**Background**

Contract sprayers treat crops on plots that are too wet, steep or small for a tractor. They need a battery-powered spraying quadcopter that carries 50 L, travels in a van between fields and turns round quickly at the field edge. We expect to build 400 a year.

**Goals**

- Carry 50 L (50 kg) of liquid. With battery and an empty tank the aircraft weighs 51.1 kg.
- Hover fully loaded on 15.8 kW at 68.4 V. Peak lift is at least 1.5 times take-off weight.
- Spray at least 12 L/min, with drop size adjustable in flight. Report the liquid left to the pilot.
- Detect obstacles ahead and behind, and follow the terrain.
- Ready to fly, stay within 3.3 x 3.1 m over the turning rotors. Folded, stay within 1.4 x 1.1 x 1.0 m high.
- Fold and unfold by hand, without tools.
- Let one person change the battery without tools.

**Constraints**

- Use the operators' existing pack: 18 cells, 68.4 V, 30 Ah, 14.6 kg, with its own switch and fuse. It is 270 wide, 138 deep and 325 mm high, and drops in from above.
- A rib 24 mm wide runs down each end of the pack. Above it a shoulder, 52 wide and 14 high, stands 11.7 mm proud; its underside is 234 mm above the pack's base.
- The pack's 12-blade, 600 A connector faces down, 264 mm above the base and 68 mm behind the rear face.
- The aircraft may have to land with a full tank on uneven ground, so that only two points of its landing gear carry it.
- It is wetted by crop chemicals and hosed down daily: IPX6.

# The design

## What 101 kg asks of each rotor

Take-off mass is 51.1 + 50 = 101.1 kg, or 248 N a rotor in hover. My tally of the parts comes out heavier: frame 5.0, landing gear 2.4, tank and plumbing 5.1, electronics and covers 6.9, arms 16.4, rotors with blades 6.5, nozzles 1.0 and battery 14.6 give about 58 kg. I therefore check the structure and motors at 108 kg, or 265 N a rotor. The peak case is 465 N.

## Choices that set the layout

Hover power is ideal induced power divided by an assumed overall efficiency of 0.6, in air of 1.2 kg/m³.

| Choice | Option | Outcome |
|---|---|---|
| Rotor | 1.0 m | 19.0 kW at 101.1 kg; too much |
| | 1.2 m | 15.8 kW, but 17.5 kW at 108 kg |
| | **1.35 m** | 14.0 kW, and 15.5 kW at 108 kg; discs span 3.11 x 2.93 m |
| | 1.4 m | 13.5 kW, but only about 180 mm between front and rear discs, and longer blades to stow |
| Fold | all arms rearward | about 1.7 m long; too long |
| | arms downward | 822 mm arms on hinges 486 to 579 mm above the floor; they hit the ground |
| | **front arms back, rear arms forward** | 1.27 m long |
| Arm tube, 50 x 2 | aluminium | 0.62 kg each |
| | **carbon** | 0.36 kg each |
| Atomiser | pressure nozzle | drop size changes with flow |
| | **spinning disc** | speed sets drop size |
| Liquid left | level sensor alone | misreads when the aircraft tilts |
| | **load cells under the tank** | weigh the liquid |

The frame leans 10° nose-down, which puts the rear hinges 93 mm above the front ones. The front arms rise and the rear arms droop, so all four rotors turn about 648 mm above the floor. Folded, the tubes lie one above the other, at least 80 mm apart, in clips with rubber bumpers.

## Holding an arm that must also fold

At peak thrust the moment at the socket's mouth is 465 N x 0.707 m = 329 N m. The tube's section modulus is 3,480 mm³, so the stress is 94 MPa.

At the fold pin the moment is 465 x 0.822 = 382 N m. The fork's ears are 56.5 mm apart between centres and push with 6.8 kN each, 13 mm outside the bush centres. That bends the 12 mm pin with 90 N m, or about 530 MPa. It rules out stainless 303; the pin is 42CrMo4 and has to be in the quenched and tempered state.

The rotor's 30 N m reaction tries to fold the arm about the pin. On the rear arms the thrust leans 8° toward the folding side and adds 465 N x sin 8° x 0.822 m = 53 N m. A hand lever on the arm presses a roller against a fixed jaw, 53 mm out, and so has to hold the arm with 83 / 0.053 = 1.6 kN. Whether its squeeze reaches that isn't worked out yet. The lever goes 1 mm past centre, and a sprung catch keeps it shut. Two set screws on the jaw's other side are the open stop.

The frame is a rectangle of 30 x 80 x 2 box beams on milled corners. The rear rotors pull 718 mm outboard of the side beams, so the rear cross beam takes 465 N x 0.718 m = 334 N m, about 42 MPa across the section at its screw holes.

## Turning the rotors, discs and pumps

The rotor's shaft power is ideal induced power divided by an assumed propeller efficiency of 0.67; hover at 108 kg takes about 2,030 rpm. The blades keep the chord of a 1.2 m rotor; widened in proportion, they would turn more slowly and take 17.3 N m, which is more than the motor can hold.

| Drive | Needed | Available |
|---|---|---|
| Rotor, hover at 108 kg | 16.3 N m, 3.5 kW | 17 N m, 4 kW |
| Rotor, peak at 2,690 rpm | 29 N m, 8.1 kW | 30 N m, 9 kW |
| Spray disc, 8 L/min at 8,000 rpm | 0.133 kg/s x 0.044² x 838 = 0.216 N m, plus seal and air drag | 0.22 N m |
| Pump | 2 bar x 8 L/min = 27 W | 120 W motor |

Each outrunner drives its propeller directly and runs in two 6004 bearings. The blades pivot on posts, so that they lie back along the arm and end short of its open lever. The vented bell draws cooling air through the windings.

The nozzles hang under the rear rotors, where the downwash drives the spray down. Their discs clear the floor by about 240 mm.

## Weighing, feeding and standing

The 3 mm tank stands on four 50 kg load cells. Full, with its plumbing, it puts about 14 kg on each on average, and more on the front pair. Two pumps draw from its lowest point through one screen. A 0.7 mm bleed behind each pump lets trapped air out and returns 0.3 L/min while spraying.

The skids are 25 x 1.5 tube. With 108 kg on two ground points, each carries 530 N. The mouth of the rear leg socket lies 143 mm to the side of its foot: 76 N m, or 123 MPa in the tube, even if the cross tube gives no help.

The rear legs slope straight down to the ground, to set the rear feet well aft. With the pack out, the tank empty and only the front arms folded, the aircraft stands on a slope of up to about 11°, by estimate; feet 66 mm further forward would allow only 4°. The front arms must fold first and unfold last, because the rear arms alone would tip it forward.

## Getting 132 A past each fold

Hover draws 227 A at 15.5 kW. At peak, four controllers take 132 A each. The pack drops onto a 600 A connector, and short braids join this to two potted busbars. Each controller has a 10 mm² pair; the front pairs run in ducts under the side beams.

Arm leads pass beside the fold pin through rubber bushes. A coil of slack in each tube gives what folding draws out, about 70 mm by estimate. The rear hoses pass the hinges too.

The boards are potted and have sealed plugs. On the boards, each voltage and pinout has a plug that fits no other socket. Front, rear, terrain and round radars, a camera, controllers, pumps, cells and connectors are bought.

## Pieces at 400 aircraft a year

| Pieces | Material | Process and what it asks |
|---|---|---|
| Beams | 6061-T6 box | sawn, drilled in jigs |
| Corners, arm sockets, levers | 6061-T6 | milled; pockets take cutter radii |
| Hinge blocks, propeller clamps and bridges | 7075-T6 | milled |
| Hinge pins; bushes | 42CrMo4; phosphor bronze | turned |
| Motor mounts | 6061-T6 | extruded; one section for 1,600 a year |
| Motor bases and bells; shafts | 6061-T6; stainless 303 | turned; bases and bells also milled |
| Decks, gussets, radar brackets | 5052-H32, 2 mm | laser cut, bent |
| Skids; leg sockets | 6061-T6; A356 | tube bent in T4 and then aged, as its 55 mm radius stretches it 23%; gravity die casting with draft |
| Clips, battery guides, tees, spray box | PA6-GF30 | injection moulded |
| Nozzle housings and discs | PP-GF30 | injection moulded |
| Covers and trays | ASA, 2.5 mm | injection moulded |
| Tank | HDPE | rotomoulded; fittings welded on |
| Motor guards | bead foam | moulded |
| Busbars | copper, tinned | laser cut |

## Building it and getting back in

Bond and screw the frame, then add the decks with their boards, the hinge blocks and the load cells. Build each motor on the bench, then build up and latch the arms. Fit the bays and landing gear. Leak-test the tank as a module and lower it in. Covers and blades follow, and the battery goes in last.

The board modules in nose and tail come off by four screws outside the resin. The battery connector changes without disturbing the busbars, and the suction screen comes out through the drain port. Two plungers that park open let one person lift the pack out.

## Check against the brief

| Target | Verdict |
|---|---|
| 50 L | To be tested by filling; estimated 52.8 L |
| 51.1 kg | **Missed**: about 58 kg |
| 15.8 kW hover | To be tested: 15.5 kW expected at 108 kg, at the assumed efficiency |
| Lift 1.5 times weight | To be tested; 1,860 / 1,059 N = 1.76 expected |
| 12 L/min | To be tested; pump ratings less bleed give 15.4 |
| Adjustable drops | To be tested: disc speed sets them, but at full flow 8,000 rpm leaves only 2% of the torque for drag; at 12 L/min in all, the liquid takes 0.162 N m |
| Liquid reported | To be tested; hoses and leads bridge the cells |
| Obstacles, terrain | To be tested |
| Open 3.3 x 3.1 m | Met: 3.11 x 2.93 m |
| Folded 1.4 x 1.1 x 1.0 m | Met: 1.27 x 0.96 x 0.86 m, levers standing open |
| Folding by hand, without tools | To be tested: no step needs a tool, and the lever is set to shut with 50 N |
| Existing pack, changed by one person | To be tested: the pack fits and no step needs a tool, but the connector's pull is not yet known |
| Landing on two points | To be tested; static tube stress 123 MPa, so a landing that doubles the load reaches the 240 MPa at which 6061-T6 yields |
| IPX6 | To be tested |
| Crop chemicals | To be tested: solvents in some of them crack ASA, so the covers need a soak in the buyer's products |
| 400 a year | Not shown yet: the processes suit it, but cycle times and tool costs have to be worked out |

I accept none of these weak spots; the list below them deals with them:

- The extra 7 kg costs hover time: it takes 15.5 kW in place of 14.0.
- Hover at 108 kg uses nearly all of the motor's continuous 17 N m, and peak thrust nearly all of its 30 N m.
- With the battery out, the tank empty and only the front arms folded, the aircraft tips rearward on a slope of about 11°, by estimate. It should be folded with the battery in.
- The looms are exposed at the hinges when folded; the model has no cover there yet.
- The pack's own switch is the only hard stop, and it lies between the rotors.

Next to be done; 1, 2, 4 and 5 hold up the release, and so does 3 until the buyer agrees.

1. Weigh the aircraft for its centre of gravity, and tilt it with the pack out and only its front arms folded, to confirm the 11°.
2. Test hover power and motor temperature at 108 kg, and peak thrust. The power is only 2% inside 15.8 kW and rests on the assumed efficiency; the torque is 4% inside the motor's 17 N m.
3. Ask the buyer whether 58 kg will do: the pack is fixed, and the rest would have to lose 7 of its 43 kg. Where that could come from has to be worked out; the model has no such saving yet.
4. Work out the latch's squeeze against 1.6 kN, and the landing shock on the skids; if that doubles the load or more, they need a thicker wall.
5. Add covers for the looms at the hinges, and ask the buyer whether the pack's switch will do as the only hard stop; if not, add one that can be reached from outside the rotors.

design.py (build123d, millimetres) builds the pieces and their assembly, and ends with product, the parts list, where each made piece names the folder of its shop programs. Part 1 of 6:

FILE: design.py
"""50 L folding spray quadcopter. The nose points to -y; +x is the aircraft's left."""
import math
from collections import namedtuple
from functools import cache

from build123d import *


ADD, CUT, KEEP = Mode.ADD, Mode.SUBTRACT, Mode.INTERSECT
X, Y, Z = Vector(1, 0, 0), Vector(0, 1, 0), Vector(0, 0, 1)
PLAN, SIDE, END = Plane.XY, Plane.YZ, Plane.XZ  # sketch axes: (x, y) toward +z, (y, z) toward +x, (x, z) toward -y
SIDES = (1, -1)  # left, right
PITCH = {3: 0.5, 4: 0.7, 5: 0.8, 6: 1, 8: 1.25, 10: 1.5, 12: 1.75}
LEAST_DRAFT = 0.55
CLINCH = {4: (5.4, 7.9)}  # shank and body of self-clinching nuts
CLEAR = {3: 3.4, 4: 4.5, 5: 5.5, 6: 6.6, 8: 9}
WASHER_M8, SPRING_WASHER_M8 = 1.6, 2

# Centre frame. Its own axes are x, v along the side beams and w, with w = 0 half way up the beams.
FRAME_TILT, FRAME_HEIGHT = 10, 525
BEAM_W, BEAM_H, BEAM_WALL = 30, 80, 2
SIDE_X, SIDE_FROM, SIDE_TO = 165, -105, 300
CROSS_V, CROSS_HALF = {"front": -136, "rear": 330}, 108
# The spigots are bonded into the beams with epoxy, which fills the play that the extrusion's tolerance needs; the screws hold them while it cures.
SPIGOT, SPIGOT_PLAY, SPIGOT_CHEEK, SPIGOT_LEAD_IN = 56, 0.2, 7, 1
BEAM_SCREWS = [(along, w) for along in (9, 27) for w in (-20, 20)]  # from each beam end
RIVET_NUTS = {4: (6, 10), 5: (7, 11)}  # body and length
CORNER_TOP, CORNER_UNDER, CORNER_FLOOR = 40, -48, -35
CELL_V = {"front": -76, "rear": 94}  # the load cells' dead ends
CELL_L, CELL_W, CELL_H, CELL_SCREWS, CELL_LIVE = 52, 26, 12, (6, 17), 38
DUCT_FROM, DUCT_TO, DUCT_W, DUCT_H, DUCT_WALL, DUCT_SCREWS = -55, 235, 30, 18, 1.5, (-20, 140)
CLIP_Y, CLIP_W, CLIP_WALL = {"front": -50, "rear": 62}, 28, 3.5
GUIDE_Y, GUIDE_TOP, GUIDE_H, GUIDE_SCREWS = 119, 612, 100, [(y, z) for y in (-22, 22) for z in (-30, -80)]
BATTERY_RIB, BATTERY_SHOULDER, GUIDE_PLAY, GUIDE_LEAD_IN = 12, 14, 0.3, 5
# An indexing plunger in each guide stands over the pack's shoulder. Pulled and twisted it rests open, so that one person lifts the pack out
PLUNGER_PIN, PLUNGER_STROKE, PLUNGER_M, PLUNGER_BOSS, GUIDE_T = 6, 6, 12, 12, 3
PLUNGER_Y = BATTERY_SHOULDER + GUIDE_PLAY + PLUNGER_PIN / 2

# Arms: the tube axis at the fold pin, its heading and rise, the roll of hinge and motor toward the folding side, the fold.
Arm = namedtuple("Arm", "root heading rise hinge_roll motor_roll fold")
ARMS = {"front": Arm((226, -281, 486), -38.5, 3.8, 7, -1.5, 129), "rear": Arm((227, 286, 579), 38.2, -2.7, -2.5, 5.5, 129)}
ARM_LENGTH, TUBE_D, TUBE_WALL = 822, 50, 2
TUBE_FROM, TUBE_TO = 33, ARM_LENGTH - 24

# Fold hinge. Its own axes: x along the arm, y toward the folding side, z along the pin.
PIN, PIN_D, BUSH_D, BUSH_L, BUSH_FLANGE = (0, 20), 12, 16, 14, 1.4
FLANGE_BACK, FLANGE_FRONT, FLANGE_SIDE, HINGE_HALF = -45, -37, 25, 38
FLANGE_SCREWS = [(y, z) for y in (-27, 16) for z in (-30, 30)]
FLANGE_DOWELS = [(5, -30), (5, 30)]
TONGUE_HALF, FORK_HALF, FORK_WEB = 22, 23.5, 28
JAW_IN, JAW_OUT, JAW_TIP, JAW_HALF = -28, -36, 58, 14
JAW_GAP, JAW_SCREWS = 0.3, [(43, JAW_OUT, z) for z in (-7, 7)]  # set screws: the open stop, and the setting of the latch's squeeze
LOOM_Y, LOOM_D, LOOM_WINDOW = -9, 30, (-36, -11, 14)
HOSE_BEND, HOSE_WAY = (-50, -2, 0), Vector(-0.5, 0.85, -0.15).normalized()  # where a rear arm's hose turns out through its corner
BLOCK_END, COLLAR_END, SLEEVE_END, COLLAR_D, SLEEVE_D, EAR_SINK = 66, 96, 115, 62, 56, 5
CLAMP_SCREW, CROSS_BOLT_X, SLIT, SAW_D = (82, 33), 80, 1.5, 63
SAW_AT = (62, 52)  # the slit runs on into the block, so that the collar can close on the tube
LEVER_PIN, LEVER_PIN_D, LEVER_OPEN, LEVER_REST, LEVER_SLOT = (54, -56), 8, 70, -48.5, 73.5
HEEL, HEEL_STOP = (47.2, -68, 3), (41, -48)  # the heel of the open lever butts on a dowel in each ear
ROLLER, ROLLER_D, ROLLER_PIN_D, ROLLER_HALF = (53, -42), 12, 5, 12  # 1 mm past centre when shut
LEVER_TIP, LEVER_HALF, GRIP_HALF = 233, 23, 10
CATCH_SLOT, CATCH_PINS, CATCH_Y, CATCH_BACK, CATCH_TRAVEL = (155, 212, 5), (175, 195), -40, 199, 4
KEEPER_X, BARB, CATCH_RAMP = 159, 3, 30
SPRING_D, SPRING_WIRE, SPRING_COILS, SPRING_FREE = 4.6, 0.5, 8, 18

# Drive unit. Its own axes: x along the arm, z along the motor, zero on the tube axis.
MOUNT_FROM, MOUNT_TO, MOUNT_TOP, MOUNT_UNDER, MOUNT_HALF, MOUNT_SIDE, MOUNT_LUG = -146, 38, 31, -38, 40, 28, 11
MOUNT_CLAMPS, MOUNT_CLAMP_Z, MOUNT_BOLT_X, LEAD_HOLE_X, LEAD_HOLE_D = (-134, -98, -62), -32, -70, -115, 24
LOOM_CLAMP_FLANGE = (28, 2)
MOTOR_SCREWS = [(x, y) for x in (-28, 28) for y in (-34, 34)]
MOTOR_DOWELS, TUBE_STOP = [(-38, k * 25.5) for k in SIDES], (TUBE_TO - ARM_LENGTH + 2, 0)
ESC_FROM, ESC_TO, ESC_HALF, ESC_TOP = -146, -84, 48, 76
ESC_SCREWS = [(x, y) for x in (-136, -94) for y in (-34, 34)]
SHOE_SCREWS = [(x, y) for x in (-42, 31) for y in (-6, 6)]
GUARD_SCREWS, GUARD_R, GUARD_TOP, GUARD_HALF, GUARD_SEAT = [(-118, 20), (14, 20)], 80, 42, 59, 42
GUARD_NOTCH, GUARD_LEDGE = (43, 30, 6), (73, 12)  # air inlets in the rim (x, z, radius), and the step across the tip (x, z)
BEARING = (20, 42, 12)  # 6004
BEARING_Z, BASE_TOP, STATOR_Z, STATOR_H, STATOR_D, STATOR_BORE = (42, 66), 78, 52, 25, 138, 90
MOTOR_D, RING_FROM, RING_TO, RING_LIP, BELL_TOP, BELL_WALL = 152, 46, 84, 146, 95, 3
VENTS, VENT_L, VENT_H, VENT_Z, BELL_CROWN, BELL_INSIDE = 16, 21, 6, 88.5, 73, 70.5
RING_SCREWS, RING_SCREW_Z = 8, 81
HUB_SCREWS = [(x, y) for x in (-13, 13) for y in (-8, 8)]
PIVOT_R, POST_D, ROOT_R, ROOT_H, WASHER_T, BLADE_Z, BRIDGE_H = 40, 14, 15, 10, 1, 108, 7
PROP_R, BLADE_SWING, STOW_SKEW = 675, (-101, 110), 10
ROTOR_ANGLE = {("front", 1): 88, ("front", -1): 88, ("rear", 1): 89, ("rear", -1): 93}
# Blade sections: distance from the pivot, leading edge, trailing edge, thickness, pitch.
BLADE = [(20, 11, -11, 9, 0), (45, 16, -21, 9, 7), (75, 22, -42, 9, 12), (105, 25, -57, 9, 18), (140, 26, -61, 9, 19), (200, 25, -57, 8, 17),
         (280, 23, -49, 7, 14), (370, 21, -41, 5.5, 11), (465, 18, -32, 4, 9), (PROP_R - PIVOT_R, 15, -24, 2.5, 7)]
AEROFOIL = [(0, 0), (0, 0.6), (0.35, 0.76), (0.7, 0.2), (1, 0)]

# Nozzle, in the drive unit's axes.
STALK_X, STALK_D, STALK_WALL, STALK_TOP, STALK_END, STALK_BOLTS, STALK_SEAT, STALK_SOCKETS = -14, 30, 1.5, -42, -206, (-70, -195), 17, (42, 22)
FEED_R, NOZZLE_D, NOZZLE_TOP, NOZZLE_FLOOR, NOZZLE_MOTOR_D, DISC_D, DISC_Z, HOSE_D = 31, 50, -211.2, -257, 35, 88, -297, 10
HOSE_SOCKET = 12  # every hose ends in a 10 mm push-in fitting of this depth
NOZZLE_SCREW_R, NOZZLE_SCREW_ANGLES = 21.5, (60, 180, 300)
NOZZLE_SCREWS = [(NOZZLE_SCREW_R * math.cos(math.radians(a)), NOZZLE_SCREW_R * math.sin(math.radians(a))) for a in NOZZLE_SCREW_ANGLES]

# Landing gear. Each skid lies in a plane that leans inward; its corners are given as (y, z).
SKID_D, SKID_WALL, SKID_R, SKID_LEAN, SKID_RAKE, SKID_X, FOOT_D, FOOT_W = 25, 1.5, 55, 11, 8, 249.5, 34, 24
SKID = [(-328, 112), (-300, 17), (-200, 17), (-98, 99), (190, 96), (298, 17), (501.7, 17)]
LEG_ANGLE, TEE_UP, FOOT_Y = {"front": 19, "rear": 17.5}, {"front": 85, "rear": 303.4}, (-241, 400)
LEG_SOCKET_L, LEG_SOCKET_D, LEG_SOCKET_T, LEG_EAR_R, LEG_ROOT_R, LEG_END, LEG_BOLT, LEG_BOLT_SEAT = 78, 35, 8, 9, 2, 12, 55, 15.2
# Four M6 screws in each left socket's flange, where the corner has metal and a key passes the leaning leg
LEG_SCREWS = {"front": [(26, 0), (16, 32), (-16, 32), (-26, 0)], "rear": [(28, -10), (21, 16), (-14, 25.5), (-27, -12)]}
LEG_THREAD, LEG_STOCK, LEG_BORE = 16, 1, SKID_D + 0.1
BRACE_D, BRACE_GAP, BRACE_BOLT, TEE_SCREWS = 22, 16, 56, [(24, 27), (26, -18), (-20.5, 0)]

# Tank. A facet is three points on it; those off the middle are mirrored.
TANK_WALL, TANK_EDGE, TANK_HALF, SUMP_HALF, TANK_FRONT, TANK_REAR, TANK_FLOOR = 3, 6, 190, 146, -199, 62, 124
# On each load cell stand a foot and a boss welded to the tank; at the rear a puck lies between them.
FOOT_T, BOSS_H, PUCK_H, BOSS_D, BOSS_HOLE = 4, {"low": 4, "tall": 16}, 24, 28, 16
SHOULDER_W, STEP_Y = BEAM_H / 2 + CELL_H + FOOT_T + BOSS_H["low"], -12
STEP_W = BEAM_H / 2 + CELL_H + FOOT_T + PUCK_H + BOSS_H["tall"]
BROW, NOSE_TIP, CHEEK, TEMPLE = (63, -257, 734), (92, -287, 659), (TANK_HALF, -176, 700), (167, -152, 782)
NECK_AT, NECK_LEAN, NECK_D, NECK_SEAT, NECK_TOP, NECK_BORE, NECK_PITCH = (108, -25, 790), 10, 148, 30, 49, 130, 4
NECK_OPENING, NECK_PILOT = 133, 2.5  # the neck ring's pilot centres it for welding
CAP_D, CAP_LUGS, CAP_SKIRT, CAP_FROM, CAP_WALL, CAP_SEAL, VENT_D = 170, 8, 20, 34, 3, 2.8, 16
OUTLET_Z, OUTLET_WALL, OUTLET_END, OUTLET_HOLE = 122, -128, -108, 25
UNION_D, UNION_PITCH, UNION_THREAD, UNION_BORE, UNION_SEAL = 33.25, 2.309, 14, 20, 1.6  # G1
PUMP_Y, MANIFOLD_ARM, PUMP_D, PUMP_END, PUMP_GAP = -46, 40, 52, 142, 4
SPRAY_BOX_Z, SPRAY_BOX_EARS, METER_Z, METER_EARS, LEVEL_AT, LEVEL_HOLE = 412, 66, 285, 46, (112, 160), 16
# A tee on each pump's outlet bleeds back to the tank, ahead of the flow meter. Its 0.7 mm jet lets the tank's head drive the air out of the pump, and returns 0.3 L/min.
BLEED_AT, BLEED_D, BLEED_JET, BLEED_TEE_L, BLEED_BRANCH, BLEED_SOCKET, BLEED_ELBOW = (75, 330), 4, 0.7, 26, (7, 20), 8, (7, 20)
BATTERY_HALF, BATTERY_Y, BATTERY_Z, SOCKET_Y, SOCKET_Z = 135, (70, 208), (378, 703), 276, (622, 642)

# Covers.
COVER_WALL, NOSE_SEAM, NOSE_FLOOR, TAIL_SEAM, TAIL_FLOOR, TAIL_TOP = 2.5, 503, 385, 606, 532, 660
NOSE_PLAN = [(83, -503), (147, -443), (180, -426), (208, -412), (215, -300), (215, -150)]
# Nose roof: y, the height of its middle, the ridge's x and height, and the heights at NOSE_STRAKES.
NOSE_ROOF = [(-510, 517, 82, 519, 480, 464, 450), (-455, 548, 89, 557, 516, 498, 481), (-400, 576, 98, 589, 552, 533, 516),
             (-345, 596, 107, 609, 575, 557, 544),
             (-290, 608, 113, 618, 586, 571, 561), (-235, 613, 117, 620, 589, 578, 565), (-180, 613, 120, 618, 587, 580, 562)]
NOSE_STRAKES = (150, 182, 222)
DOME_Y, DOME_D, DOME_FROM, DOME_TO = -431, 72, 591, 672
MAST, MAST_FROM, MAST_TO = (165, 258), 677, 725
NOSE_WELLS, NOSE_WELL_TOP, TAIL_WELLS, TAIL_WELL_TOP = [(118, -425), (176, -352)], 528, [(160, 346), (120, 372)], 624
CAMERA_Z, CAMERA_WINDOW = 438, [(-64, 422, 4), (64, 422, 4), (66, 440, 10), (48, 473, 10), (-48, 473, 10), (-66, 440, 10)]

# Bays
SHEET, SHEET_R, DECK_HALF, NOSE_DECK, TAIL_DECK, NOSE_LIP = 2, 2, 106, 449, 548, -446
NOSE_POSTS = [(x, y) for x in (-38, 38) for y in (-418, -330)]
TAIL_POSTS = [(x, y) for x in (-38, 38) for y in (344, 372)]
BOX_AT, BOX_SCREWS = [(-44, -368), (44, -368)], [(-28, -20), (28, 20)]
GUSSET_SCREWS, GUSSET_FOOT, GUSSET_HALF = [(DECK_HALF - 8, y) for y in (-428, -390, -352)], (-436, -342), 27
LINK_ANTENNA = (72, -424)
SENSOR_PLUG, SENSOR_HOLE, CAMERA_JACKS = (10, 14, 6), 12, [(k * 8, CAMERA_Z - 4) for k in SIDES]
BULKHEAD_AT, BULKHEAD_EAR, PLUG_TOP = (62, -302), 12, 32
# A copper pillar brings each busbar out of the resin. A braid joins its stud, at +x, to the battery socket's, at -x.
STUD_X, PILLAR_D, PILLAR_H, BRAID_W, BRAID_T, STUD_L = 14, 18, 14, 18, 3, 13
FUSE_AT, FUSE_HOLDER = (56, 362), (14, 42, 16)
BUSBAR_Y, BUSBAR_POST, BUSBAR_T, BUSBAR_W, OUTLETS, BUSBAR_POST_X = (304, 326), 14, 3, 16, (-72, -36, 36, 72), 85
NOSE_SPACER, TAIL_SPACER = NOSE_DECK - NOSE_FLOOR - COVER_WALL, TAIL_DECK - TAIL_FLOOR - COVER_WALL
BOARD_T, BOARD_LIFT, BOARD_INSET, BOARD_CORNER = 1.6, 6, 5, 2
BOARDS, BOARD_RISE = {"hub": (140, 56), "distribution": (140, 56), "spray": (108, 44)}, {"hub": 0, "distribution": 7}
POT_WALL, POT_COVER, POT_SLEEVE_D, POT_SLEEVE_H = 1.5, 4, 7, 5  # potting boxes, the resin over a board, and the sleeves that keep its screws out of the resin
# Each voltage and pinout has a latching plug of its own, which fits no other socket: its width, depth and height.
BOARD_PLUGS = {"Supply plug": (21, 17.5, 21), "Payload plug": (17, 17.5, 21),  # 68 V: Mega-Fit, four and two poles
               "Tap plug": (8, 14, 18), "Motor plug": (12, 14, 18),  # 68 V: Mini-Fit, two and four poles
               "Accessory plug": (12, 11.5, 14), "Trunk plug": (21, 11.5, 14), "Flight plug": (24, 11.5, 14),  # 12 V: Micro-Fit, four, ten and twelve poles
               "Throttle plug": (15, 11.5, 14),  # signals only: Micro-Fit, six poles
               "Level plug": (12.5, 9, 13), "Flow plug": (17.5, 9, 13), "Link plug": (20, 9, 13), "Cell plug": (15, 9, 13)}  # 5 V and 3.3 V: JST XA, three to six poles
HEADER_PEGS = {"Supply plug": (8, -3.2), "Payload plug": (6.2, 3.2)}  # each Mega-Fit header has two pegs of 3 mm
Socket = namedtuple("Socket", "x y plug")
BOARD_SOCKETS = {
    "hub": {"left controller": Socket(51, 20, "Throttle plug"), "right controller": Socket(-51, 20, "Throttle plug"),
            "left cell": Socket(34, 21, "Cell plug"), "right cell": Socket(-34, 21, "Cell plug"), "round radar": Socket(0, 20, "Accessory plug"),
            "trunk": Socket(-57, 3, "Trunk plug"), "flight controller": Socket(-30, -20, "Flight plug"), "camera": Socket(-8, -20, "Accessory plug"),
            "front radar": Socket(8, -20, "Accessory plug"), "radio": Socket(24, -20, "Accessory plug"), "supply": Socket(42, -19, "Tap plug")},
    "distribution": {"left controller": Socket(-60.5, 8, "Throttle plug"), "right controller": Socket(60.5, 8, "Throttle plug"),
                     "left cell": Socket(-52.5, 21, "Cell plug"), "right cell": Socket(52.5, 21, "Cell plug"),
                     "left nozzle": Socket(-62, -7, "Motor plug"), "right nozzle": Socket(62, -7, "Motor plug"),
                     "rear radar": Socket(47, -21.5, "Accessory plug"), "terrain radar": Socket(47, -6, "Accessory plug"),
                     "supply": Socket(-23.5, 5, "Supply plug"), "payload": Socket(-43.5, 4.5, "Payload plug"), "link": Socket(-20.5, 21, "Link plug"),
                     "trunk": Socket(41.5, 8, "Trunk plug")},
    "spray": {"flow meter": Socket(-43, 0, "Flow plug"), "right pump": Socket(-27, -13, "Motor plug"), "left pump": Socket(-9, -13, "Motor plug"),
              "level sensor": Socket(12, -14, "Level plug"), "supply": Socket(34, -9, "Payload plug"), "link": Socket(33, 13, "Link plug")}}


# ---------------------------------------------------------------- sketches and features

Bore = namedtuple("Bore", "at way d depth kind through", defaults=("drill", False))  # kind: drill, flat, ream or tap


def sin(degrees):
    return math.sin(math.radians(degrees))


def cos(degrees):
    return math.cos(math.radians(degrees))


def point(frame, at):
    return (frame * Pos(Vector(at))).position


def heading(frame, way):
    return point(frame, way) - frame.position


def handed(at, side):
    at = Vector(at)
    return Vector(side * at.X, at.Y, at.Z)


def moved(frame, bores):
    return [b._replace(at=point(frame, b.at), way=heading(frame, b.way)) for b in bores]


def mirrored(bores, side):
    return [b._replace(at=handed(b.at, side), way=handed(b.way, side)) for b in bores]


def both(half):
    """An outline from its +x half."""
    return [*half, *[(-c[0], *c[1:]) for c in half[::-1]]]


def oblong(u0, u1, v0, v1, radius=0):
    return [(u0, v0, radius), (u1, v0, radius), (u1, v1, radius), (u0, v1, radius)]


def shrunk(corners, by):
    """An anticlockwise outline with every side moved inward."""
    at = [Vector(c[0], c[1]) for c in corners]
    normals = [Z.cross(b - a).normalized() for a, b in zip(at, at[1:] + at[:1])]
    return [tuple(p + (normals[i - 1] + normals[i]) * (by / (1 + normals[i - 1].dot(normals[i]))))[:2] for i, p in enumerate(at)]


def face_of(plane, arcs):
    """A sketch of arcs (start, middle, end) joined by lines; a sharp corner is one point."""
    with BuildSketch(plane) as sketch:
        with BuildLine():
            for arc, following in zip(arcs, arcs[1:] + arcs[:1]):
                if len(arc) == 3:
                    ThreePointArc(*arc)
                if (following[0] - arc[-1]).length > 1e-6:
                    Line(arc[-1], following[0])
        make_face()
    return sketch.sketch


def rounded(before, corner, after, radius):
    """Start, middle and end of the arc that rounds a corner."""
    back, on = (before - corner).normalized(), (after - corner).normalized()
    half = back.get_angle(on) / 2
    if not radius or half > 89.9:
        return (corner,)
    reach = radius * cos(half) / sin(half)
    return corner + back * reach, corner + (back + on).normalized() * (radius / sin(half) - radius), corner + on * reach


def outline(plane, corners):
    """A sketch through corners (u, v) or (u, v, radius)."""
    if sum(a[0] * b[1] - a[1] * b[0] for a, b in zip(corners, [*corners[1:], corners[0]])) < 0:
        corners = corners[::-1]
    at = [Vector(c[0], c[1]) for c in corners]
    return face_of(plane, [rounded(at[i - 1], at[i], at[(i + 1) % len(at)], c[2] if len(c) > 2 else 0) for i, c in enumerate(corners)])


def wrapped(plane, circles):
    """A sketch drawn anticlockwise round circles (u, v, radius); a negative radius is a hollow."""
    def normal(a, b):
        return math.atan2(b[1] - a[1], b[0] - a[0]) - math.acos((a[2] - b[2]) / math.hypot(b[0] - a[0], b[1] - a[1]))
    arcs = []
    for i, (u, v, radius) in enumerate(circles):
        start, end = normal(circles[i - 1], circles[i]), normal(circles[i], circles[(i + 1) % len(circles)])
        sweep = (end - start) % math.tau if radius > 0 else -((start - end) % math.tau)
        arcs.append(tuple(Vector(u + radius * math.cos(start + k * sweep), v + radius * math.sin(start + k * sweep))
                          for k in ((0, 0.5, 1) if radius else (0,))))
    return face_of(plane, arcs)


def pad(plane, corners, start, end, mode=ADD, draft=0, sketch=outline):
    """Extrudes a sketch from start to end over the plane; draft narrows it toward end."""
    way = plane.z_dir * math.copysign(1, end - start)
    prism = extrude(sketch(plane.offset(start), corners), abs(end - start), dir=way, mode=Mode.PRIVATE).solid()
    if draft:
        prism = prism.draft([f for f in prism.faces() if abs(f.normal_at().dot(way)) < 0.5], Plane(plane.offset(start).origin, z_dir=way), draft)
    add(prism, mode=mode)


def block(x0, x1, y0, y1, z0, z1, radius=0, mode=ADD, draft=0):
    pad(PLAN, oblong(x0, x1, y0, y1, radius), z0, z1, mode, draft)


def boss(at, way, d, length, mode=ADD, draft=0):
    with Locations(Plane(Vector(at), z_dir=way)):
        foot = (Align.CENTER, Align.CENTER, Align.MIN)
        if draft:
            Cone(d / 2, d / 2 - length * sin(draft) / cos(draft), length, align=foot, mode=mode)
        else:
            Cylinder(d / 2, length, align=foot, mode=mode)


def spin(profile, mode=ADD, frame=Location()):
    """Revolves corners (r, z) about the frame's z."""
    revolve(outline(Plane(frame * END.location), profile), Axis(frame.position, heading(frame, Z)), mode=mode)


def hexagon(flats, start, end, mode=ADD, plane=PLAN):
    pad(plane, [(flats / 2 / cos(30) * cos(a), flats / 2 / cos(30) * sin(a)) for a in range(0, 360, 60)], start, end, mode)


def drill(bores):
    """Threads are plain at their major diameter; a blind one is drilled three pitches deeper."""
    for b in bores:
        lead = 0.5 if b.kind != "flat" else 0
        boss(Vector(b.at) - Vector(b.way) * lead, b.way, b.d, b.depth + lead + 0.5 * b.through, CUT)
        if b.kind == "tap" and not b.through:
            boss(b.at, b.way, round(b.d - PITCH[b.d], 1), b.depth + 3 * PITCH[b.d], CUT)


def faceted(facets, middle, inset=0.0):
    """The convex body round middle that the facets bound, each moved in by inset. A facet is three points, or a point and a normal."""
    body = Solid.make_box(2000, 2000, 2000, Plane(Vector(middle) - Vector(1000, 1000, 1000)))
    for facet in facets:
        a, *rest = map(Vector, facet)
        normal = (rest[0] if len(rest) == 1 else (rest[0] - a).cross(rest[1] - a)).normalized()
        normal *= math.copysign(1, normal.dot(a - Vector(middle)))
        body = body.split(Plane(a - normal * inset, z_dir=normal), Keep.BOTTOM)
    return body.solid()


def paired(*facets):
    return [[handed(p, side) for p in facet] for facet in facets for side in SIDES]


def bolt_flats(at, way, seat, toward):
    """Two flats for a cross bolt's head and nut; they run out toward the socket's mouth, with the least draft."""
    for k in SIDES:
        plane = Plane(Vector(at), Vector(way) * k, (Vector(way) * k).cross(toward))
        pad(plane, [(seat + 6 * sin(LEAST_DRAFT), -6), (seat + 8, -7), (seat + 8, 30), (seat - 30 * sin(LEAST_DRAFT), 30)], -12, 12, CUT)


def mirror_if(part, side, plane=SIDE):
    return part if side > 0 else mirror(part, plane)


def strip(path, half, radius=3):
    """A bent strip along x; path is its underside as (y, z), with the metal to the left of it."""
    at = [Vector(p) for p in path]
    ways = [(b - a).normalized() for a, b in zip(at, at[1:])]
    under, over = [], []
    for i, p in enumerate(at):
        before, after = ways[max(i - 1, 0)], ways[min(i, len(ways) - 1)]
        turn, across = before.cross(after).Z, Z.cross(before + after) * (SHEET / (1 + before.dot(after)))
        radii = (0, 0) if abs(turn) < 1e-6 else (SHEET_R + SHEET, SHEET_R) if turn > 0 else (SHEET_R, SHEET_R + SHEET)
        under.append((p.X, p.Y, radii[0]))
        over.append((p.X + across.X, p.Y + across.Y, radii[1]))
    pad(SIDE, under + over[::-1], -half, half)


# ---------------------------------------------------------------- where the main axes lie

FRAME = Rot(FRAME_TILT, 0, 0) * Pos(0, 0, FRAME_HEIGHT)
NECK = Pos(NECK_AT) * Rot(0, NECK_LEAN, 0)
FLIP = Rot(180, 0, 0)
OUTWARD = {"front": -1, "rear": 1}


def arm_axes(end, side, roll):
    """Along the arm, toward its folding side, and up."""
    arm = ARMS[end]
    along = Vector(cos(arm.heading) * cos(arm.rise), sin(arm.heading) * cos(arm.rise), sin(arm.rise))
    level = Z.cross(along).normalized()
    up, fold = along.cross(level), level * -OUTWARD[end]
    return [handed(v, side) for v in (along, fold * cos(roll) - up * sin(roll), up * cos(roll) + fold * sin(roll))]


def hinge_frame(end, side):
    along, fold, _ = arm_axes(end, side, ARMS[end].hinge_roll)
    return Plane(handed(ARMS[end].root, side), along, along.cross(fold)).location


def motor_frame(end, side):
    along, _, up = arm_axes(end, side, ARMS[end].motor_roll)
    return Plane(handed(ARMS[end].root, side) + along * ARM_LENGTH, along, up).location


def clip_frame(end):
    """On the left beam's outer face, square to the folded tube; and where that tube lies in it."""
    folded = hinge_frame(end, 1) * Pos(PIN) * Rot(0, 0, ARMS[end].fold) * Pos(-Vector(PIN))
    along = heading(folded, X)
    tube = folded.position + along * ((CLIP_Y[end] - folded.position.Y) / along.Y)
    axis = Vector(0, along.Y, along.Z).normalized() * math.copysign(1, -along.Y)
    up, normal = axis.cross(X), heading(FRAME, Z)
    foot = Vector(SIDE_X + BEAM_W / 2, tube.Y, tube.Z)
    frame = Plane(foot - up * ((foot - FRAME.position).dot(normal) / up.dot(normal)), X, axis).location
    return frame, point(frame.inverse(), tube)


SKID_UP = Vector(-sin(SKID_LEAN), -cos(SKID_LEAN) * sin(SKID_RAKE), cos(SKID_LEAN) * cos(SKID_RAKE))
SKID_ALONG = Vector(0, cos(SKID_RAKE), sin(SKID_RAKE))
SKID_PLANE = Plane((SKID_X, 0, 0), SKID_ALONG, SKID_ALONG.cross(SKID_UP))


def on_skid(y, z):
    normal = SKID_PLANE.z_dir
    return Vector(SKID_X - (normal.Y * y + normal.Z * z) / normal.X, y, z)


def leg_line(end):
    """The left leg's knee, its way up, and where it meets the corner's underside."""
    knee = on_skid(*SKID[0 if end == "front" else -1])
    up = SKID_UP * cos(LEG_ANGLE[end]) - SKID_ALONG * (OUTWARD[end] * sin(LEG_ANGLE[end]))
    normal = heading(FRAME, Z)
    return knee, up, knee + up * ((point(FRAME, (0, 0, CORNER_UNDER)) - knee).dot(normal) / up.dot(normal))


def leg_socket_frame(end, side):
    """z runs down the leg and x along the socket's ears."""
    _, up, top = leg_line(end)
    down = handed(-up, side)
    return Plane(handed(top, side), down.cross(heading(FRAME, Z)), down).location


def leg_socket_flange(end):
    """The flange's face, in the socket's axes; its z points down."""
    return Plane((0, 0, 0), X, heading(leg_socket_frame(end, 1).inverse() * FRAME, -Z))


def tee_frame(end, side):
    """y runs up the leg, and the cross tube leaves toward +x."""
    knee, up, _ = leg_line(end)
    up, inward = handed(up, side), X * -side
    normal = inward.cross(up).normalized()
    return Plane(handed(knee, side) + up * TEE_UP[end], up.cross(normal), normal).location


TEE_ANGLE = sum(90 - leg_line(end)[1].get_angle(-X) for end in ARMS) / 2


def cell_frame(end, side):
    return FRAME * Pos(side * SIDE_X, CELL_V[end], BEAM_H / 2)


def guide_frame(side):
    """On a side beam's inner face, at the guide's top; z points at the battery."""
    return Plane((side * (SIDE_X - BEAM_W / 2), GUIDE_Y, GUIDE_TOP), Y * -side, X * -side).location


def web_frame(end):
    """On a cross beam's face toward its bay."""
    return FRAME * Plane((0, CROSS_V[end] + OUTWARD[end] * BEAM_W / 2, 0), X * -OUTWARD[end], Y * OUTWARD[end]).location


# ---------------------------------------------------------------- centre frame

CLIP_SCREWS = [(y, z) for z in (21, -21) for y in (-26, 4)]
CLIP_OUTLINE = {"front": [(0, -40), (12, -44), (32, -86), (66, -102, 20), (90, -105.5), (97, -105.5), (97, -41.5), (72, -44), (48, -18), (10, 14), (0, 14)],
                "rear": [(0, -36), (10, -36), (50, 8), (70, 20.5), (97, 17.5), (97, 81.5), (90, 81.5), (48, 77.5, 28.5), (48, 48), (40, 34), (10, 22), (0, 22)]}
CLIP_POCKET = {"front": [(3.5, -37.5), (14.5, -41), (34.5, -83.5), (62, -96.5, 0.8), (51, -86.5, 20), (47.5, -73, 20), (52.5, -57, 20),
                         (69.5, -45.5, 0.8), (45.5, -20.5), (8.5, 10.5), (3.5, 10.5)],
               "rear": [(3.5, -32.5), (8.5, -32.5), (48, 10.5), (67.5, 22.5, 0.8), (54, 30.5, 20), (48.5, 44.5, 0.8), (42, 31.5), (10.5, 18.5), (3.5, 18.5)]}
CLIP_RIBS, CLIP_RIB_H = {"front": [(10, 14), (48, -18), (72, -44)], "rear": [(10, 22), (40, 34)]}, 3  # three ribs along the arm's back
CLIP_JAW, CLIP_FLARE, BUMPER_AT = TUBE_D / 2 + 0.3, 7.8, (17, 7)  # bumpers: along the jaw, and off the parting
CLIP_SKEW = {"front": 1, "rear": 0.4}  # each jaw opens along the arc on which its tube arrives
ELBOW_AT, ELBOW_EAR = (200, 98, 481), 41


def clip_bores():
    return [Bore((CLIP_WALL, y, z), -X, CLEAR[5], CLIP_WALL, through=True) for y, z in CLIP_SCREWS]


def rivet_nut_seats(side):
    """For each thread size, where a side beam takes a flush rivet nut."""
    to_frame, seat = FRAME.inverse(), lambda at, way, m: Bore(at, way, RIVET_NUTS[m][0], BEAM_WALL, through=True)
    small = [seat((SIDE_X, v + along, BEAM_H / 2), -Z, 4) for v in CELL_V.values() for along in CELL_SCREWS]
    small += [seat((SIDE_X, v, -BEAM_H / 2), Z, 4) for v in DUCT_SCREWS]
    small += moved(to_frame * guide_frame(1), [seat((u, v, 0), -Z, 4) for u, v in GUIDE_SCREWS])
    small += moved(to_frame, [seat((SIDE_X + BEAM_W / 2, ELBOW_AT[1], ELBOW_AT[2] + ELBOW_EAR), -X, 4)])
    large = [b for end in ARMS for b in moved(to_frame * clip_frame(end)[0], [seat((0, y, z), -X, 5) for y, z in CLIP_SCREWS])]
    return {4: mirrored(small, side), 5: mirrored(large, side)}


def side_beam_bores(side):
    ends = [Bore((SIDE_X + BEAM_W / 2, v, w), -X, CLEAR[5], BEAM_WALL, through=True) for along, w in BEAM_SCREWS for v in (SIDE_FROM + along, SIDE_TO - along)]
    return mirrored(ends, side) + [b for seats in rivet_nut_seats(side).values() for b in seats]


def make_rivet_nut(m):
    """Its bulge behind the wall is left off."""
    return make_sleeve(m, RIVET_NUTS[m][0], -RIVET_NUTS[m][1], 0)


def make_side_beam(side=1):
    with BuildPart() as beam:
        x = side * SIDE_X
        pad(END, oblong(x - BEAM_W / 2, x + BEAM_W / 2, -BEAM_H / 2, BEAM_H / 2, BEAM_WALL), -SIDE_TO, -SIDE_FROM)
        pad(END, oblong(x - BEAM_W / 2 + BEAM_WALL, x + BEAM_W / 2 - BEAM_WALL, BEAM_WALL - BEAM_H / 2, BEAM_H / 2 - BEAM_WALL), -SIDE_TO, -SIDE_FROM, CUT)
        drill(side_beam_bores(side))
    return beam.part


def cross_beam_bores():
    return [Bore((side * (CROSS_HALF - along), w, 0), -Z, CLEAR[5], BEAM_WALL, through=True) for side in SIDES for along, w in BEAM_SCREWS]


def make_cross_beam():
    with BuildPart() as beam:
        pad(SIDE, oblong(-BEAM_H / 2, BEAM_H / 2, -BEAM_W, 0, BEAM_WALL), -CROSS_HALF, CROSS_HALF)
        pad(SIDE, oblong(BEAM_WALL - BEAM_H / 2, BEAM_H / 2 - BEAM_WALL, BEAM_WALL - BEAM_W, -BEAM_WALL), -CROSS_HALF, CROSS_HALF, CUT)
        drill(cross_beam_bores())
    return beam.part


SPIGOT_HALF_W, SPIGOT_HALF_H = BEAM_W / 2 - BEAM_WALL - SPIGOT_PLAY, BEAM_H / 2 - BEAM_WALL - SPIGOT_PLAY
# Corners. Points are (x, distance toward the bay from the cross beam's middle).
CORNER_RIM = {"front": [(114, SPIGOT_HALF_W, 7.5), (126, 66, 10), (166, 74), (214, 18), (208, -6, 8), (SIDE_X + SPIGOT_HALF_W, -21, 7.5)],
              "rear": [(114, SPIGOT_HALF_W, 7.5), (126, 52, 10), (172, 68), (218, 12), (206, -10, 8), (SIDE_X + SPIGOT_HALF_W, -21, 7.5)]}
CORNER_SHELF = {"front": [(100, SPIGOT_HALF_W + 4), (146, SPIGOT_HALF_W + 10, 7.5), (160, 90), (100, 90)],
                "rear": [(100, SPIGOT_HALF_W + 4), (148, SPIGOT_HALF_W + 8, 7.5), (163, 90), (100, 90)]}
CORNER_POCKET = {"front": [(118, -8, 7.5), (186, -8, 7.5), (160, 19, 7.5), (118, 11, 7.5)],
                 "rear": [(118, -8, 7.5), (186, -8, 7.5), (161, 17, 7.5), (118, 11, 7.5)]}
SLOT_END = {"front": -SPIGOT_HALF_W, "rear": -21}  # of the slot in the side spigot
FACE_POCKET, FACE_POCKET_DEPTH = oblong(-27, 17, -20, 20, 7.5), 24


def corner_seat(end, side):
    """The face for the hinge block, in the frame's axes: u, v are the hinge's y, z."""
    return Plane(FRAME.inverse() * hinge_frame(end, side) * SIDE.offset(FLANGE_BACK).location)


def corner_bores(end, side):
    out, beam_end = OUTWARD[end], SIDE_FROM if end == "front" else SIDE_TO
    bores = [Bore((side * (SIDE_X + SPIGOT_HALF_W), beam_end - out * along, w), X * -side, 5, SPIGOT_CHEEK, "tap", True) for along, w in BEAM_SCREWS]
    bores += [Bore((side * (CROSS_HALF - along), CROSS_V[end] + out * SPIGOT_HALF_W, w), Y * -out, 5, SPIGOT_CHEEK, "tap", True) for along, w in BEAM_SCREWS]
    flange = FRAME.inverse() * leg_socket_frame(end, side) * leg_socket_flange(end).location
    return bores + moved(flange, [Bore((side * x, y, 0), -Z, 6, LEG_THREAD, "tap") for x, y in LEG_SCREWS[end]])


def corner_seat_bores(end, side):
    bores = [Bore((*at, 0), -Z, 6, 14, "tap") for at in FLANGE_SCREWS] + [Bore((*at, 0), -Z, 5, 8, "ream") for at in FLANGE_DOWELS]
    return moved(corner_seat(end, side).location, bores)


def corner_passages(end, side):
    """A rear corner lets the spray hose in, clear of the folded arm."""
    hose = Bore(Vector(HOSE_BEND) + HOSE_WAY * 50, -HOSE_WAY, 13, 40, through=True)
    return mirrored(moved(FRAME.inverse() * hinge_frame(end, 1), [hose]), side) if end == "rear" else []


def make_corner(end="front", side=1, seat=True):
    out, beam_end = OUTWARD[end], (SIDE_FROM if end == "front" else SIDE_TO) - CROSS_V[end]
    plan = lambda corners: [(side * c[0], CROSS_V[end] + out * c[1], *c[2:]) for c in corners]
    shoulder, half = out * beam_end, SPIGOT_HALF_W
    tip_x, tip_v = CROSS_HALF - SPIGOT, shoulder - SPIGOT
    with BuildPart() as corner:
        pad(PLAN, plan([(tip_x, half, 4), *CORNER_RIM[end], (SIDE_X + half, tip_v, 4), (SIDE_X - half, tip_v, 4), (SIDE_X - half, -half, 7.5),
                        (tip_x, -half, 4)]), CORNER_UNDER, CORNER_TOP)
        for spigot in (oblong(tip_x - 5, CROSS_HALF, -20, 20), oblong(SIDE_X - 20, SIDE_X + 20, tip_v - 5, shoulder)):
            pad(PLAN, plan(spigot), SPIGOT_HALF_H, CORNER_TOP, CUT)
            pad(PLAN, plan(spigot), -SPIGOT_HALF_H, CORNER_UNDER, CUT)
        for slot in (oblong(tip_x + 3, CROSS_HALF + 6, 2.5 - half, half - SPIGOT_CHEEK, 7.5),
                     oblong(SIDE_X + 2.5 - half, SIDE_X + half - SPIGOT_CHEEK, tip_v + 3, SLOT_END[end], 7.5)):
            pad(PLAN, plan(slot), CORNER_UNDER, CORNER_TOP, CUT)
        for k in SIDES:
            lead_in = lambda tip, way: [(tip - way, k * (SPIGOT_HALF_H - SPIGOT_LEAD_IN - 1)), (tip + way * (SPIGOT_LEAD_IN + 1), k * (SPIGOT_HALF_H + 1)),
                                        (tip - way, k * (SPIGOT_HALF_H + 1))]
            pad(END, lead_in(side * tip_x, side), -CROSS_V[end] - 20, -CROSS_V[end] + 20, CUT)
            pad(SIDE, lead_in(CROSS_V[end] + out * tip_v, out), side * (SIDE_X - 20), side * (SIDE_X + 20), CUT)
        for pocket in (CORNER_SHELF[end], CORNER_POCKET[end]):
            pad(PLAN, plan(pocket), CORNER_FLOOR, CORNER_TOP, CUT)
        if seat:
            pad(corner_seat(end, side), oblong(-90, 90, -90, 90), 0, 40, CUT)
            pad(corner_seat(end, side), FACE_POCKET, 0, -FACE_POCKET_DEPTH, CUT)
            drill(corner_bores(end, side) + corner_seat_bores(end, side) + corner_passages(end, side))
    return corner.part


def make_stow_clip(end="front", drilled=True):
    """A ribbed arm with a C that takes the folded tube behind four rubber bumpers, which overlap it by 2 a side on its way in."""
    tube = clip_frame(end)[1]
    with BuildPart() as clip:
        pad(PLAN, CLIP_OUTLINE[end], 0, CLIP_W / 2, draft=1)
        back = CLIP_RIBS[end]
        for start, stop in ((0, 1), (CLIP_W / 2 - 2, CLIP_W / 2)):
            pad(PLAN, [*[(x, y - 1) for x, y in back], *[(x, y + CLIP_RIB_H - 0.4) for x, y in back[::-1]]], start, stop)
        pad(PLAN, oblong(0, CLIP_WALL, -34, 12), 0, CLIP_SCREWS[0][1] + 7, draft=0.6)
        pad(PLAN, CLIP_POCKET[end], CLIP_WALL / 2, CLIP_W, CUT, -1)
        pad(PLAN, [(tube.X, tube.Y, CLIP_JAW), (tube.X + 40, tube.Y - 40 * sin(CLIP_SKEW[end]), CLIP_JAW + 40 * sin(CLIP_FLARE))], 0, CLIP_W, CUT, -1, wrapped)
        mirror(about=PLAN)
        drill(clip_bores() * drilled)
    return clip.part


def bumper_seats(end):
    """In the clip's axes; z points into the jaw."""
    along, off = BUMPER_AT
    for jaw in SIDES:
        slope = jaw * CLIP_FLARE - CLIP_SKEW[end]
        run, out = Vector(cos(slope), sin(slope)), Vector(-sin(slope), cos(slope)) * jaw
        for k in SIDES:
            yield standing(HERE, clip_frame(end)[1] + run * along + out * (CLIP_JAW + off * sin(1)) + Z * (k * off), out * cos(1) - Z * (k * sin(1)))


def make_bumper():
    return make_turned([(0, -4), (4.2, -4), (5, 0), (0, 0)])


PLUNGER_BORE = [Bore((0, PLUNGER_Y, -PLUNGER_BOSS), Z, PLUNGER_M, PLUNGER_BOSS + GUIDE_T, "tap", True)]


def make_battery_guide(tapped=True):
    """Two rails lead the battery's rib in and carry its shoulder; a boss above them takes the plunger."""
    slot, tip = BATTERY_RIB + 0.1, SIDE_X - BEAM_W / 2 - BATTERY_HALF - GUIDE_PLAY
    with BuildPart() as guide:
        with BuildPart():
            for k in SIDES:
                pad(PLAN, [(k * slot, -GUIDE_H + 2), (k * 16, -GUIDE_H + 2), (k * 16, -14), (k * 19.5, -0.1), (k * 15.5, -0.1), (k * slot, -14)], 3, tip, draft=0.6)
            pad(SIDE, [(0, tip - GUIDE_LEAD_IN), (0, tip + 1), (-18, tip + 1)], -25, 25, CUT)
        pad(PLAN, both([(30, -GUIDE_H, 5), (30, 0, 10), (10, PLUNGER_Y + 13, 8)]), 0, GUIDE_T, draft=1)
        boss((0, PLUNGER_Y, 0), -Z, PLUNGER_M + 7, PLUNGER_BOSS, draft=1)
        boss(PLUNGER_BORE[0].at, Z, PLUNGER_M - 2, PLUNGER_BORE[0].depth, CUT, LEAST_DRAFT)
        drill([Bore((*at, GUIDE_T), -Z, CLEAR[4], GUIDE_T, through=True) for at in GUIDE_SCREWS] + PLUNGER_BORE * tapped)
    return guide.part


PLUNGER_THREAD, PLUNGER_NECK = PLUNGER_BOSS + GUIDE_T - 0.5, 12


def make_plunger_body():
    """z points at the battery, from the face that seats on the boss."""
    with BuildPart() as body:
        boss((0, 0, 0), Z, PLUNGER_M, PLUNGER_THREAD)
        hexagon(14, 0, -5)
        boss((0, 0, 0), -Z, 11, PLUNGER_NECK)
        boss((0, 0, -PLUNGER_NECK), Z, PLUNGER_PIN + 0.06, PLUNGER_NECK + PLUNGER_THREAD, CUT)
        boss((0, 0, 0), Z, PLUNGER_PIN + 2.2, PLUNGER_STROKE + 2, CUT)
    return body.part


def make_plunger_pin():
    """A collar inside the body ends its stroke; the spring and the notch of the rest position are left off."""
    r, tip, knob = PLUNGER_PIN / 2, PLUNGER_BOSS + GUIDE_T + PLUNGER_STROKE, -PLUNGER_NECK - 0.2
    return make_turned([(0, tip), (r - 0.5, tip), (r, tip - 0.5), (r, PLUNGER_STROKE + 2), (r + 1, PLUNGER_STROKE + 2), (r + 1, PLUNGER_STROKE), (r, PLUNGER_STROKE),
                        (r, knob), (7, knob), (7, knob - 8), (12.5, knob - 12, 1), (12.5, knob - 17, 3), (0, knob - 17)])


DUCT_GAP = 4.2  # half the room for the screws between the two channels
DUCT_LANE = (DUCT_GAP + DUCT_W / 2) / 2
DUCT_SECTION = both([(DUCT_GAP + DUCT_WALL, 0), (DUCT_GAP + DUCT_WALL, DUCT_WALL - DUCT_H), (DUCT_W / 2 - DUCT_WALL, DUCT_WALL - DUCT_H),
                     (DUCT_W / 2 - DUCT_WALL, 0), (DUCT_W / 2, 0),
                     (DUCT_W / 2, -DUCT_H), (DUCT_GAP, -DUCT_H), (DUCT_GAP, -DUCT_WALL)])
DUCT_BORES = [Bore((0, v, -DUCT_WALL), Z, CLEAR[4], DUCT_WALL, through=True) for v in DUCT_SCREWS]

def make_cable_duct():
    with BuildPart() as duct:
        pad(END, DUCT_SECTION, -DUCT_TO, -DUCT_FROM)
        drill(DUCT_BORES)
    return duct.part


# ---------------------------------------------------------------- landing gear

def skid_corners():
    """The skid's centre line in its own plane."""
    tops = {end: leg_line(end)[2] - leg_line(end)[1] * LEG_END for end in ARMS}
    return [SKID_PLANE.to_local_coords(p) for p in (tops["front"], *[on_skid(*c) for c in SKID], tops["rear"])]


def skid_bores():
    corners = skid_corners()
    spots = [a + (b - a).normalized() * (LEG_BOLT - LEG_END) for a, b in (corners[:2], corners[:-3:-1])]
    return [Bore(p + Z * (SKID_D / 2), -Z, CLEAR[5], SKID_D, through=True) for p in spots]


def make_skid():
    corners = skid_corners()
    with BuildPart() as skid:
        with BuildLine() as path:
            FilletPolyline(*corners, radius=SKID_R)
        with BuildSketch(Plane(corners[0], z_dir=corners[1] - corners[0])):
            Circle(SKID_D / 2)
            Circle(SKID_D / 2 - SKID_WALL, mode=CUT)
        sweep(path=path.line)
        drill(skid_bores())
    return skid.part


LEG_SEAT = Bore(Z * LEG_SOCKET_L, -Z, LEG_BORE, LEG_SOCKET_L - LEG_END, "flat")


def leg_bolt_way(end, side):
    return heading(leg_socket_frame(end, side).inverse(), handed(SKID_PLANE.z_dir, side))


def leg_socket_bores(end, side):
    """The cross bolt's hole, then the flange's."""
    way = leg_bolt_way(end, side)
    ears = moved(leg_socket_flange(end).location, [Bore((side * x, y, 0), Z, CLEAR[6], LEG_SOCKET_T, through=True) for x, y in LEG_SCREWS[end]])
    return [Bore(Z * LEG_BOLT + way * LEG_BOLT_SEAT, -way, CLEAR[5], 2 * LEG_BOLT_SEAT, through=True), *ears]


def make_leg_socket(end="front", side=1, machined=True):
    """A ribbed casting; its flange is faced, and its socket bored to the tube."""
    flange, way = leg_socket_flange(end), leg_bolt_way(end, side)
    top = flange.offset(LEG_SOCKET_T)
    ears = [(*tuple(flange.from_local_coords((x, y, LEG_SOCKET_T / 2)))[:2], LEG_EAR_R + 1) for x, y in LEG_SCREWS[end]]
    with BuildPart() as socket:
        pad(PLAN, [*ears, (0, -2, 20)], -25, 30, draft=1, sketch=wrapped)
        split(bisect_by=top, keep=Keep.BOTTOM)
        boss((0, 0, -20), Z, LEG_SOCKET_D, LEG_SOCKET_L + 20, draft=1)
        fillet([edge for edge in socket.edges() if all(abs(top.to_local_coords(edge @ t).Z) < 1e-3 and math.hypot((edge @ t).X, (edge @ t).Y) < LEG_SOCKET_D / 2
                                                       for t in (0.2, 0.7))], LEG_ROOT_R)
        with BuildPart():
            block(-3.4, 3.4, -30, 40, -20, LEG_SOCKET_L, draft=1.2)
            pad(SIDE, [(31, -20), (30, 0), (12, LEG_SOCKET_L - 12), (-12, LEG_SOCKET_L - 12), (-20.5, 16), (-21, -20)], -4, 4, KEEP)
        split(bisect_by=flange.offset(0 if machined else -LEG_STOCK), keep=Keep.TOP)
        if side < 0:
            mirror(about=SIDE, mode=Mode.REPLACE)
        bolt_flats(Z * LEG_BOLT, way, LEG_BOLT_SEAT, Z)
        boss(Z * LEG_SOCKET_L, -Z, LEG_BORE - 2.4, LEG_SOCKET_L + 20, CUT, 1.5)
        drill([LEG_SEAT, *leg_socket_bores(end, side)] * machined)
    return socket.part


TEE_WAY = Vector(cos(TEE_ANGLE), sin(TEE_ANGLE))
TEE_FLANGE, TEE_BOSS, TEE_GAP, TEE_RIBS = 4.2, 15, 0.2, (24, 34, 44)
TEE_OUTLINE = [(-27, 8), (-27, -8), (-18, -30), (18, -30), (34, -25, 5), (40, -8), (74, -2.5), (68.5, 28), (38, 23), (30, 35, 5), (18, 34), (-18, 34)]


def make_tee_half(hand=1):
    with BuildPart() as tee:
        boss((0, -40, 0), Y, SKID_D + 6.5, 80)
        boss((0, 0, 0), TEE_WAY, BRACE_D + 6.5, 80)
        pad(PLAN, [(0, -30), (34, -25), (42, 0), (40, 20), (30, 35), (0, 34), (-25.5, 5, 5), (-25.5, -5, 5)], 0, TEE_FLANGE, draft=1)
        boss(TEE_WAY * BRACE_BOLT, Z, 11, TEE_BOSS, draft=1)
        for rib in (oblong(4, TEE_RIBS[-1], -1.1, 1.1), *[oblong(along - 1.3, along + 1.3, -15, 15) for along in TEE_RIBS]):
            pad(PLAN.rotated((0, 0, TEE_ANGLE)), rib, 0, TEE_BOSS + 0.5, draft=0.6)
        pad(PLAN, TEE_OUTLINE, TEE_GAP, 20, KEEP, 1.5)
        boss((0, -40, 0), Y, SKID_D, 80, CUT)
        boss((0, 0, 0), TEE_WAY, BRACE_D, 80, CUT)
        drill([Bore(Vector(at) + Z * TEE_BOSS, -Z, CLEAR[4], TEE_BOSS, through=True) for at in (*TEE_SCREWS, TEE_WAY * BRACE_BOLT)])
    return mirror_if(tee.part, hand, PLAN)


def brace_half(end):
    return tee_frame(end, 1).position.X


def brace_bores(end):
    return [Bore((side * (brace_half(end) - BRACE_BOLT), 0, BRACE_D / 2), -Z, CLEAR[4], BRACE_D, through=True) for side in SIDES]


def make_cross_tube(end="front"):
    half = brace_half(end) - BRACE_GAP
    with BuildPart() as tube:
        boss((-half, 0, 0), X, BRACE_D, 2 * half)
        boss((-half, 0, 0), X, BRACE_D - 2 * SKID_WALL, 2 * half, CUT)
        drill(brace_bores(end))
    return tube.part


def make_foot():
    with BuildPart() as foot:
        spin([(SKID_D / 2, -FOOT_W / 2), (FOOT_D / 2, -FOOT_W / 2, 1.5), (FOOT_D / 2, FOOT_W / 2, 1.5), (SKID_D / 2, FOOT_W / 2)])
        for way in SIDES:
            pad(PLAN, oblong(-5, 5, SKID_D / 2 + 2, FOOT_D / 2 + 6, 2), 0, way * 7, draft=2)
    return foot.part


# ---------------------------------------------------------------- fold hinge and latch

HINGE_PIN_BORE = [Bore((*PIN, TONGUE_HALF), -Z, BUSH_D, 2 * TONGUE_HALF, "ream", True)]
JAW_BORES = [Bore(at, Y, 6, JAW_IN - JAW_GAP - JAW_OUT, "tap", True) for at in JAW_SCREWS]
LOOM_BORE = Bore((FLANGE_BACK, LOOM_Y, 0), X, LOOM_D, 70, "flat")
FLANGE_T = FLANGE_FRONT - FLANGE_BACK
FLANGE_BORES = [Bore((FLANGE_BACK, *at), X, CLEAR[6], FLANGE_T, through=True) for at in FLANGE_SCREWS] + \
               [Bore((FLANGE_BACK, *at), X, 5.2, FLANGE_T, through=True) for at in FLANGE_DOWELS]


def make_hinge_block():
    """The fixed half: a flange, a tongue for the pin, and the jaw that the lever clamps."""
    with BuildPart() as fixed:
        pad(PLAN, [(FLANGE_BACK + 1, JAW_OUT + 1, 1), (JAW_TIP - 2, JAW_OUT + 2, 2), (JAW_TIP - 2, JAW_IN - JAW_GAP - 2, 2),
                   (25, JAW_IN - JAW_GAP + 7.5, -7.5), (*PIN, 13),
                   (FLANGE_FRONT, FLANGE_SIDE - 1, 1), (FLANGE_BACK + 1, FLANGE_SIDE - 1, 1)], -HINGE_HALF, HINGE_HALF, sketch=wrapped)
        for k in SIDES:
            block(FLANGE_FRONT, 70, -50, 50, k * TONGUE_HALF, k * HINGE_HALF, mode=CUT)
            block(18, 70, -50, 10, k * JAW_HALF, k * HINGE_HALF, mode=CUT)
        pad(END, oblong(*LOOM_WINDOW[:2], -LOOM_WINDOW[2], LOOM_WINDOW[2], 7), -50, 50, CUT)
        drill([LOOM_BORE, *HINGE_PIN_BORE, *FLANGE_BORES, *JAW_BORES])
    return fixed.part


BUSH_PROFILE = [(PIN_D / 2 + 0.02, BUSH_FLANGE - 0.4), (PIN_D / 2 + 0.42, BUSH_FLANGE), (11, BUSH_FLANGE), (11, 0), (BUSH_D / 2 + 0.015, 0),
                (BUSH_D / 2 + 0.015, 1 - BUSH_L), (BUSH_D / 2 - 0.3, -BUSH_L), (PIN_D / 2 + 0.02, -BUSH_L)]
PIN_GRIP, PIN_FLATS, PIN_NECK, PIN_RELIEF = 2 * (HINGE_HALF - EAR_SINK), 18, 8, 2.5
PIN_THREAD = 0.4 - PIN_GRIP - PIN_RELIEF
PIN_PROFILE = [(0, 0), (PIN_D / 2 - 0.015, 0), (PIN_D / 2 - 0.015, 1.2 - PIN_GRIP), (PIN_D / 2 - 0.5, 0.4 - PIN_GRIP), (PIN_NECK / 2, 0.4 - PIN_GRIP),
               (PIN_NECK / 2, PIN_THREAD), (5, PIN_THREAD), (5, -PIN_GRIP - 14), (4, -PIN_GRIP - 15), (0, -PIN_GRIP - 15)]
PIN_HEAD = 6
CLIP_GROOVE = -2 * HINGE_HALF - 0.1
LEVER_PIN_PROFILE = [(0, 2), (6, 2), (6, 0), (LEVER_PIN_D / 2 - 0.02, 0), (LEVER_PIN_D / 2 - 0.02, CLIP_GROOVE), (3, CLIP_GROOVE), (3, CLIP_GROOVE - 0.8),
                     (LEVER_PIN_D / 2 - 0.02, CLIP_GROOVE - 0.8), (LEVER_PIN_D / 2 - 0.02, CLIP_GROOVE - 2.4), (3.5, CLIP_GROOVE - 2.9), (0, CLIP_GROOVE - 2.9)]
ROLLER_PROFILE = [(ROLLER_PIN_D / 2 + 0.015, 0.2 - ROLLER_HALF), (ROLLER_D / 2 - 0.4, 0.2 - ROLLER_HALF), (ROLLER_D / 2, 0.6 - ROLLER_HALF),
                  (ROLLER_D / 2, ROLLER_HALF - 0.2), (ROLLER_PIN_D / 2 + 0.015, ROLLER_HALF - 0.2)]


def make_turned(profile):
    with BuildPart() as piece:
        spin(profile)
    return piece.part


def make_hinge_bush():
    return make_turned(BUSH_PROFILE)


def make_loom_bush():
    """Lines the block's bore and stands out past its edge, with a bell mouth for the loom to bend over."""
    r, length = LOOM_D / 2, FORK_WEB - 6 - LOOM_WINDOW[1]
    return make_turned([(r - 2, 0, 1), (r + 0.15, 0), (r + 0.15, length, 0.5), (r - 0.8, length), (r - 2, length - 5, 10)])


def make_loom_grommet():
    """Rounds the socket's mouth."""
    r, grip = LOOM_MOUTH / 2, TUBE_FROM - FORK_WEB
    return make_turned([(r - 2.5, -2, 3), (r + 1.5, -2), (r + 1.5, 0), (r, 0), (r, grip), (r + 1.5, grip), (r + 1.5, grip + 2), (r - 2.5, grip + 2, 3)])


def make_hinge_pin():
    with BuildPart() as pin:
        hexagon(PIN_FLATS, 0, PIN_HEAD)
        spin(PIN_PROFILE)
    return pin.part


def make_lever_pin():
    return make_turned(LEVER_PIN_PROFILE)


def make_latch_roller():
    return make_turned(ROLLER_PROFILE)


EAR_POCKETS = [[(18, 13, 3.5), (39, 13, 3.5), (39, 32, 3.5), (18, 32, 3.5)], [(43, 13, 3.5), (61, 13, 3.5), (61, 32, 3.5), (43, 32, 3.5)],
               [(10, 3, 3.5), (31, -22, 3.5), (39, -22, 3.5), (39, 9, 3.5), (16, 9, 3.5)], [(43, -22, 3.5), (61, -22, 3.5), (61, 9, 3.5), (43, 9, 3.5)],
               [(29, -26, 3.5), (46, -46, 3.5), (61, -46, 3.5), (61, -26, 3.5)]]
EAR_POCKET_DEPTH, CLAMP_SEAT, CROSS_BOLT_SEAT, PIN_SPOT, LOOM_MOUTH, TUBE_SEAT = 11, 12, 29, 26, 42, TUBE_D + 0.04
SOCKET_BORES = [Bore((*PIN, HINGE_HALF - EAR_SINK), -Z, PIN_D, PIN_GRIP, "ream", True),
                Bore((*LEVER_PIN, HINGE_HALF), -Z, LEVER_PIN_D, 2 * HINGE_HALF, "ream", True)]
HEEL_STOP_BORES = [Bore((*HEEL_STOP, k * HINGE_HALF), Z * -k, 4.98, HINGE_HALF - FORK_HALF, "ream", True) for k in SIDES]
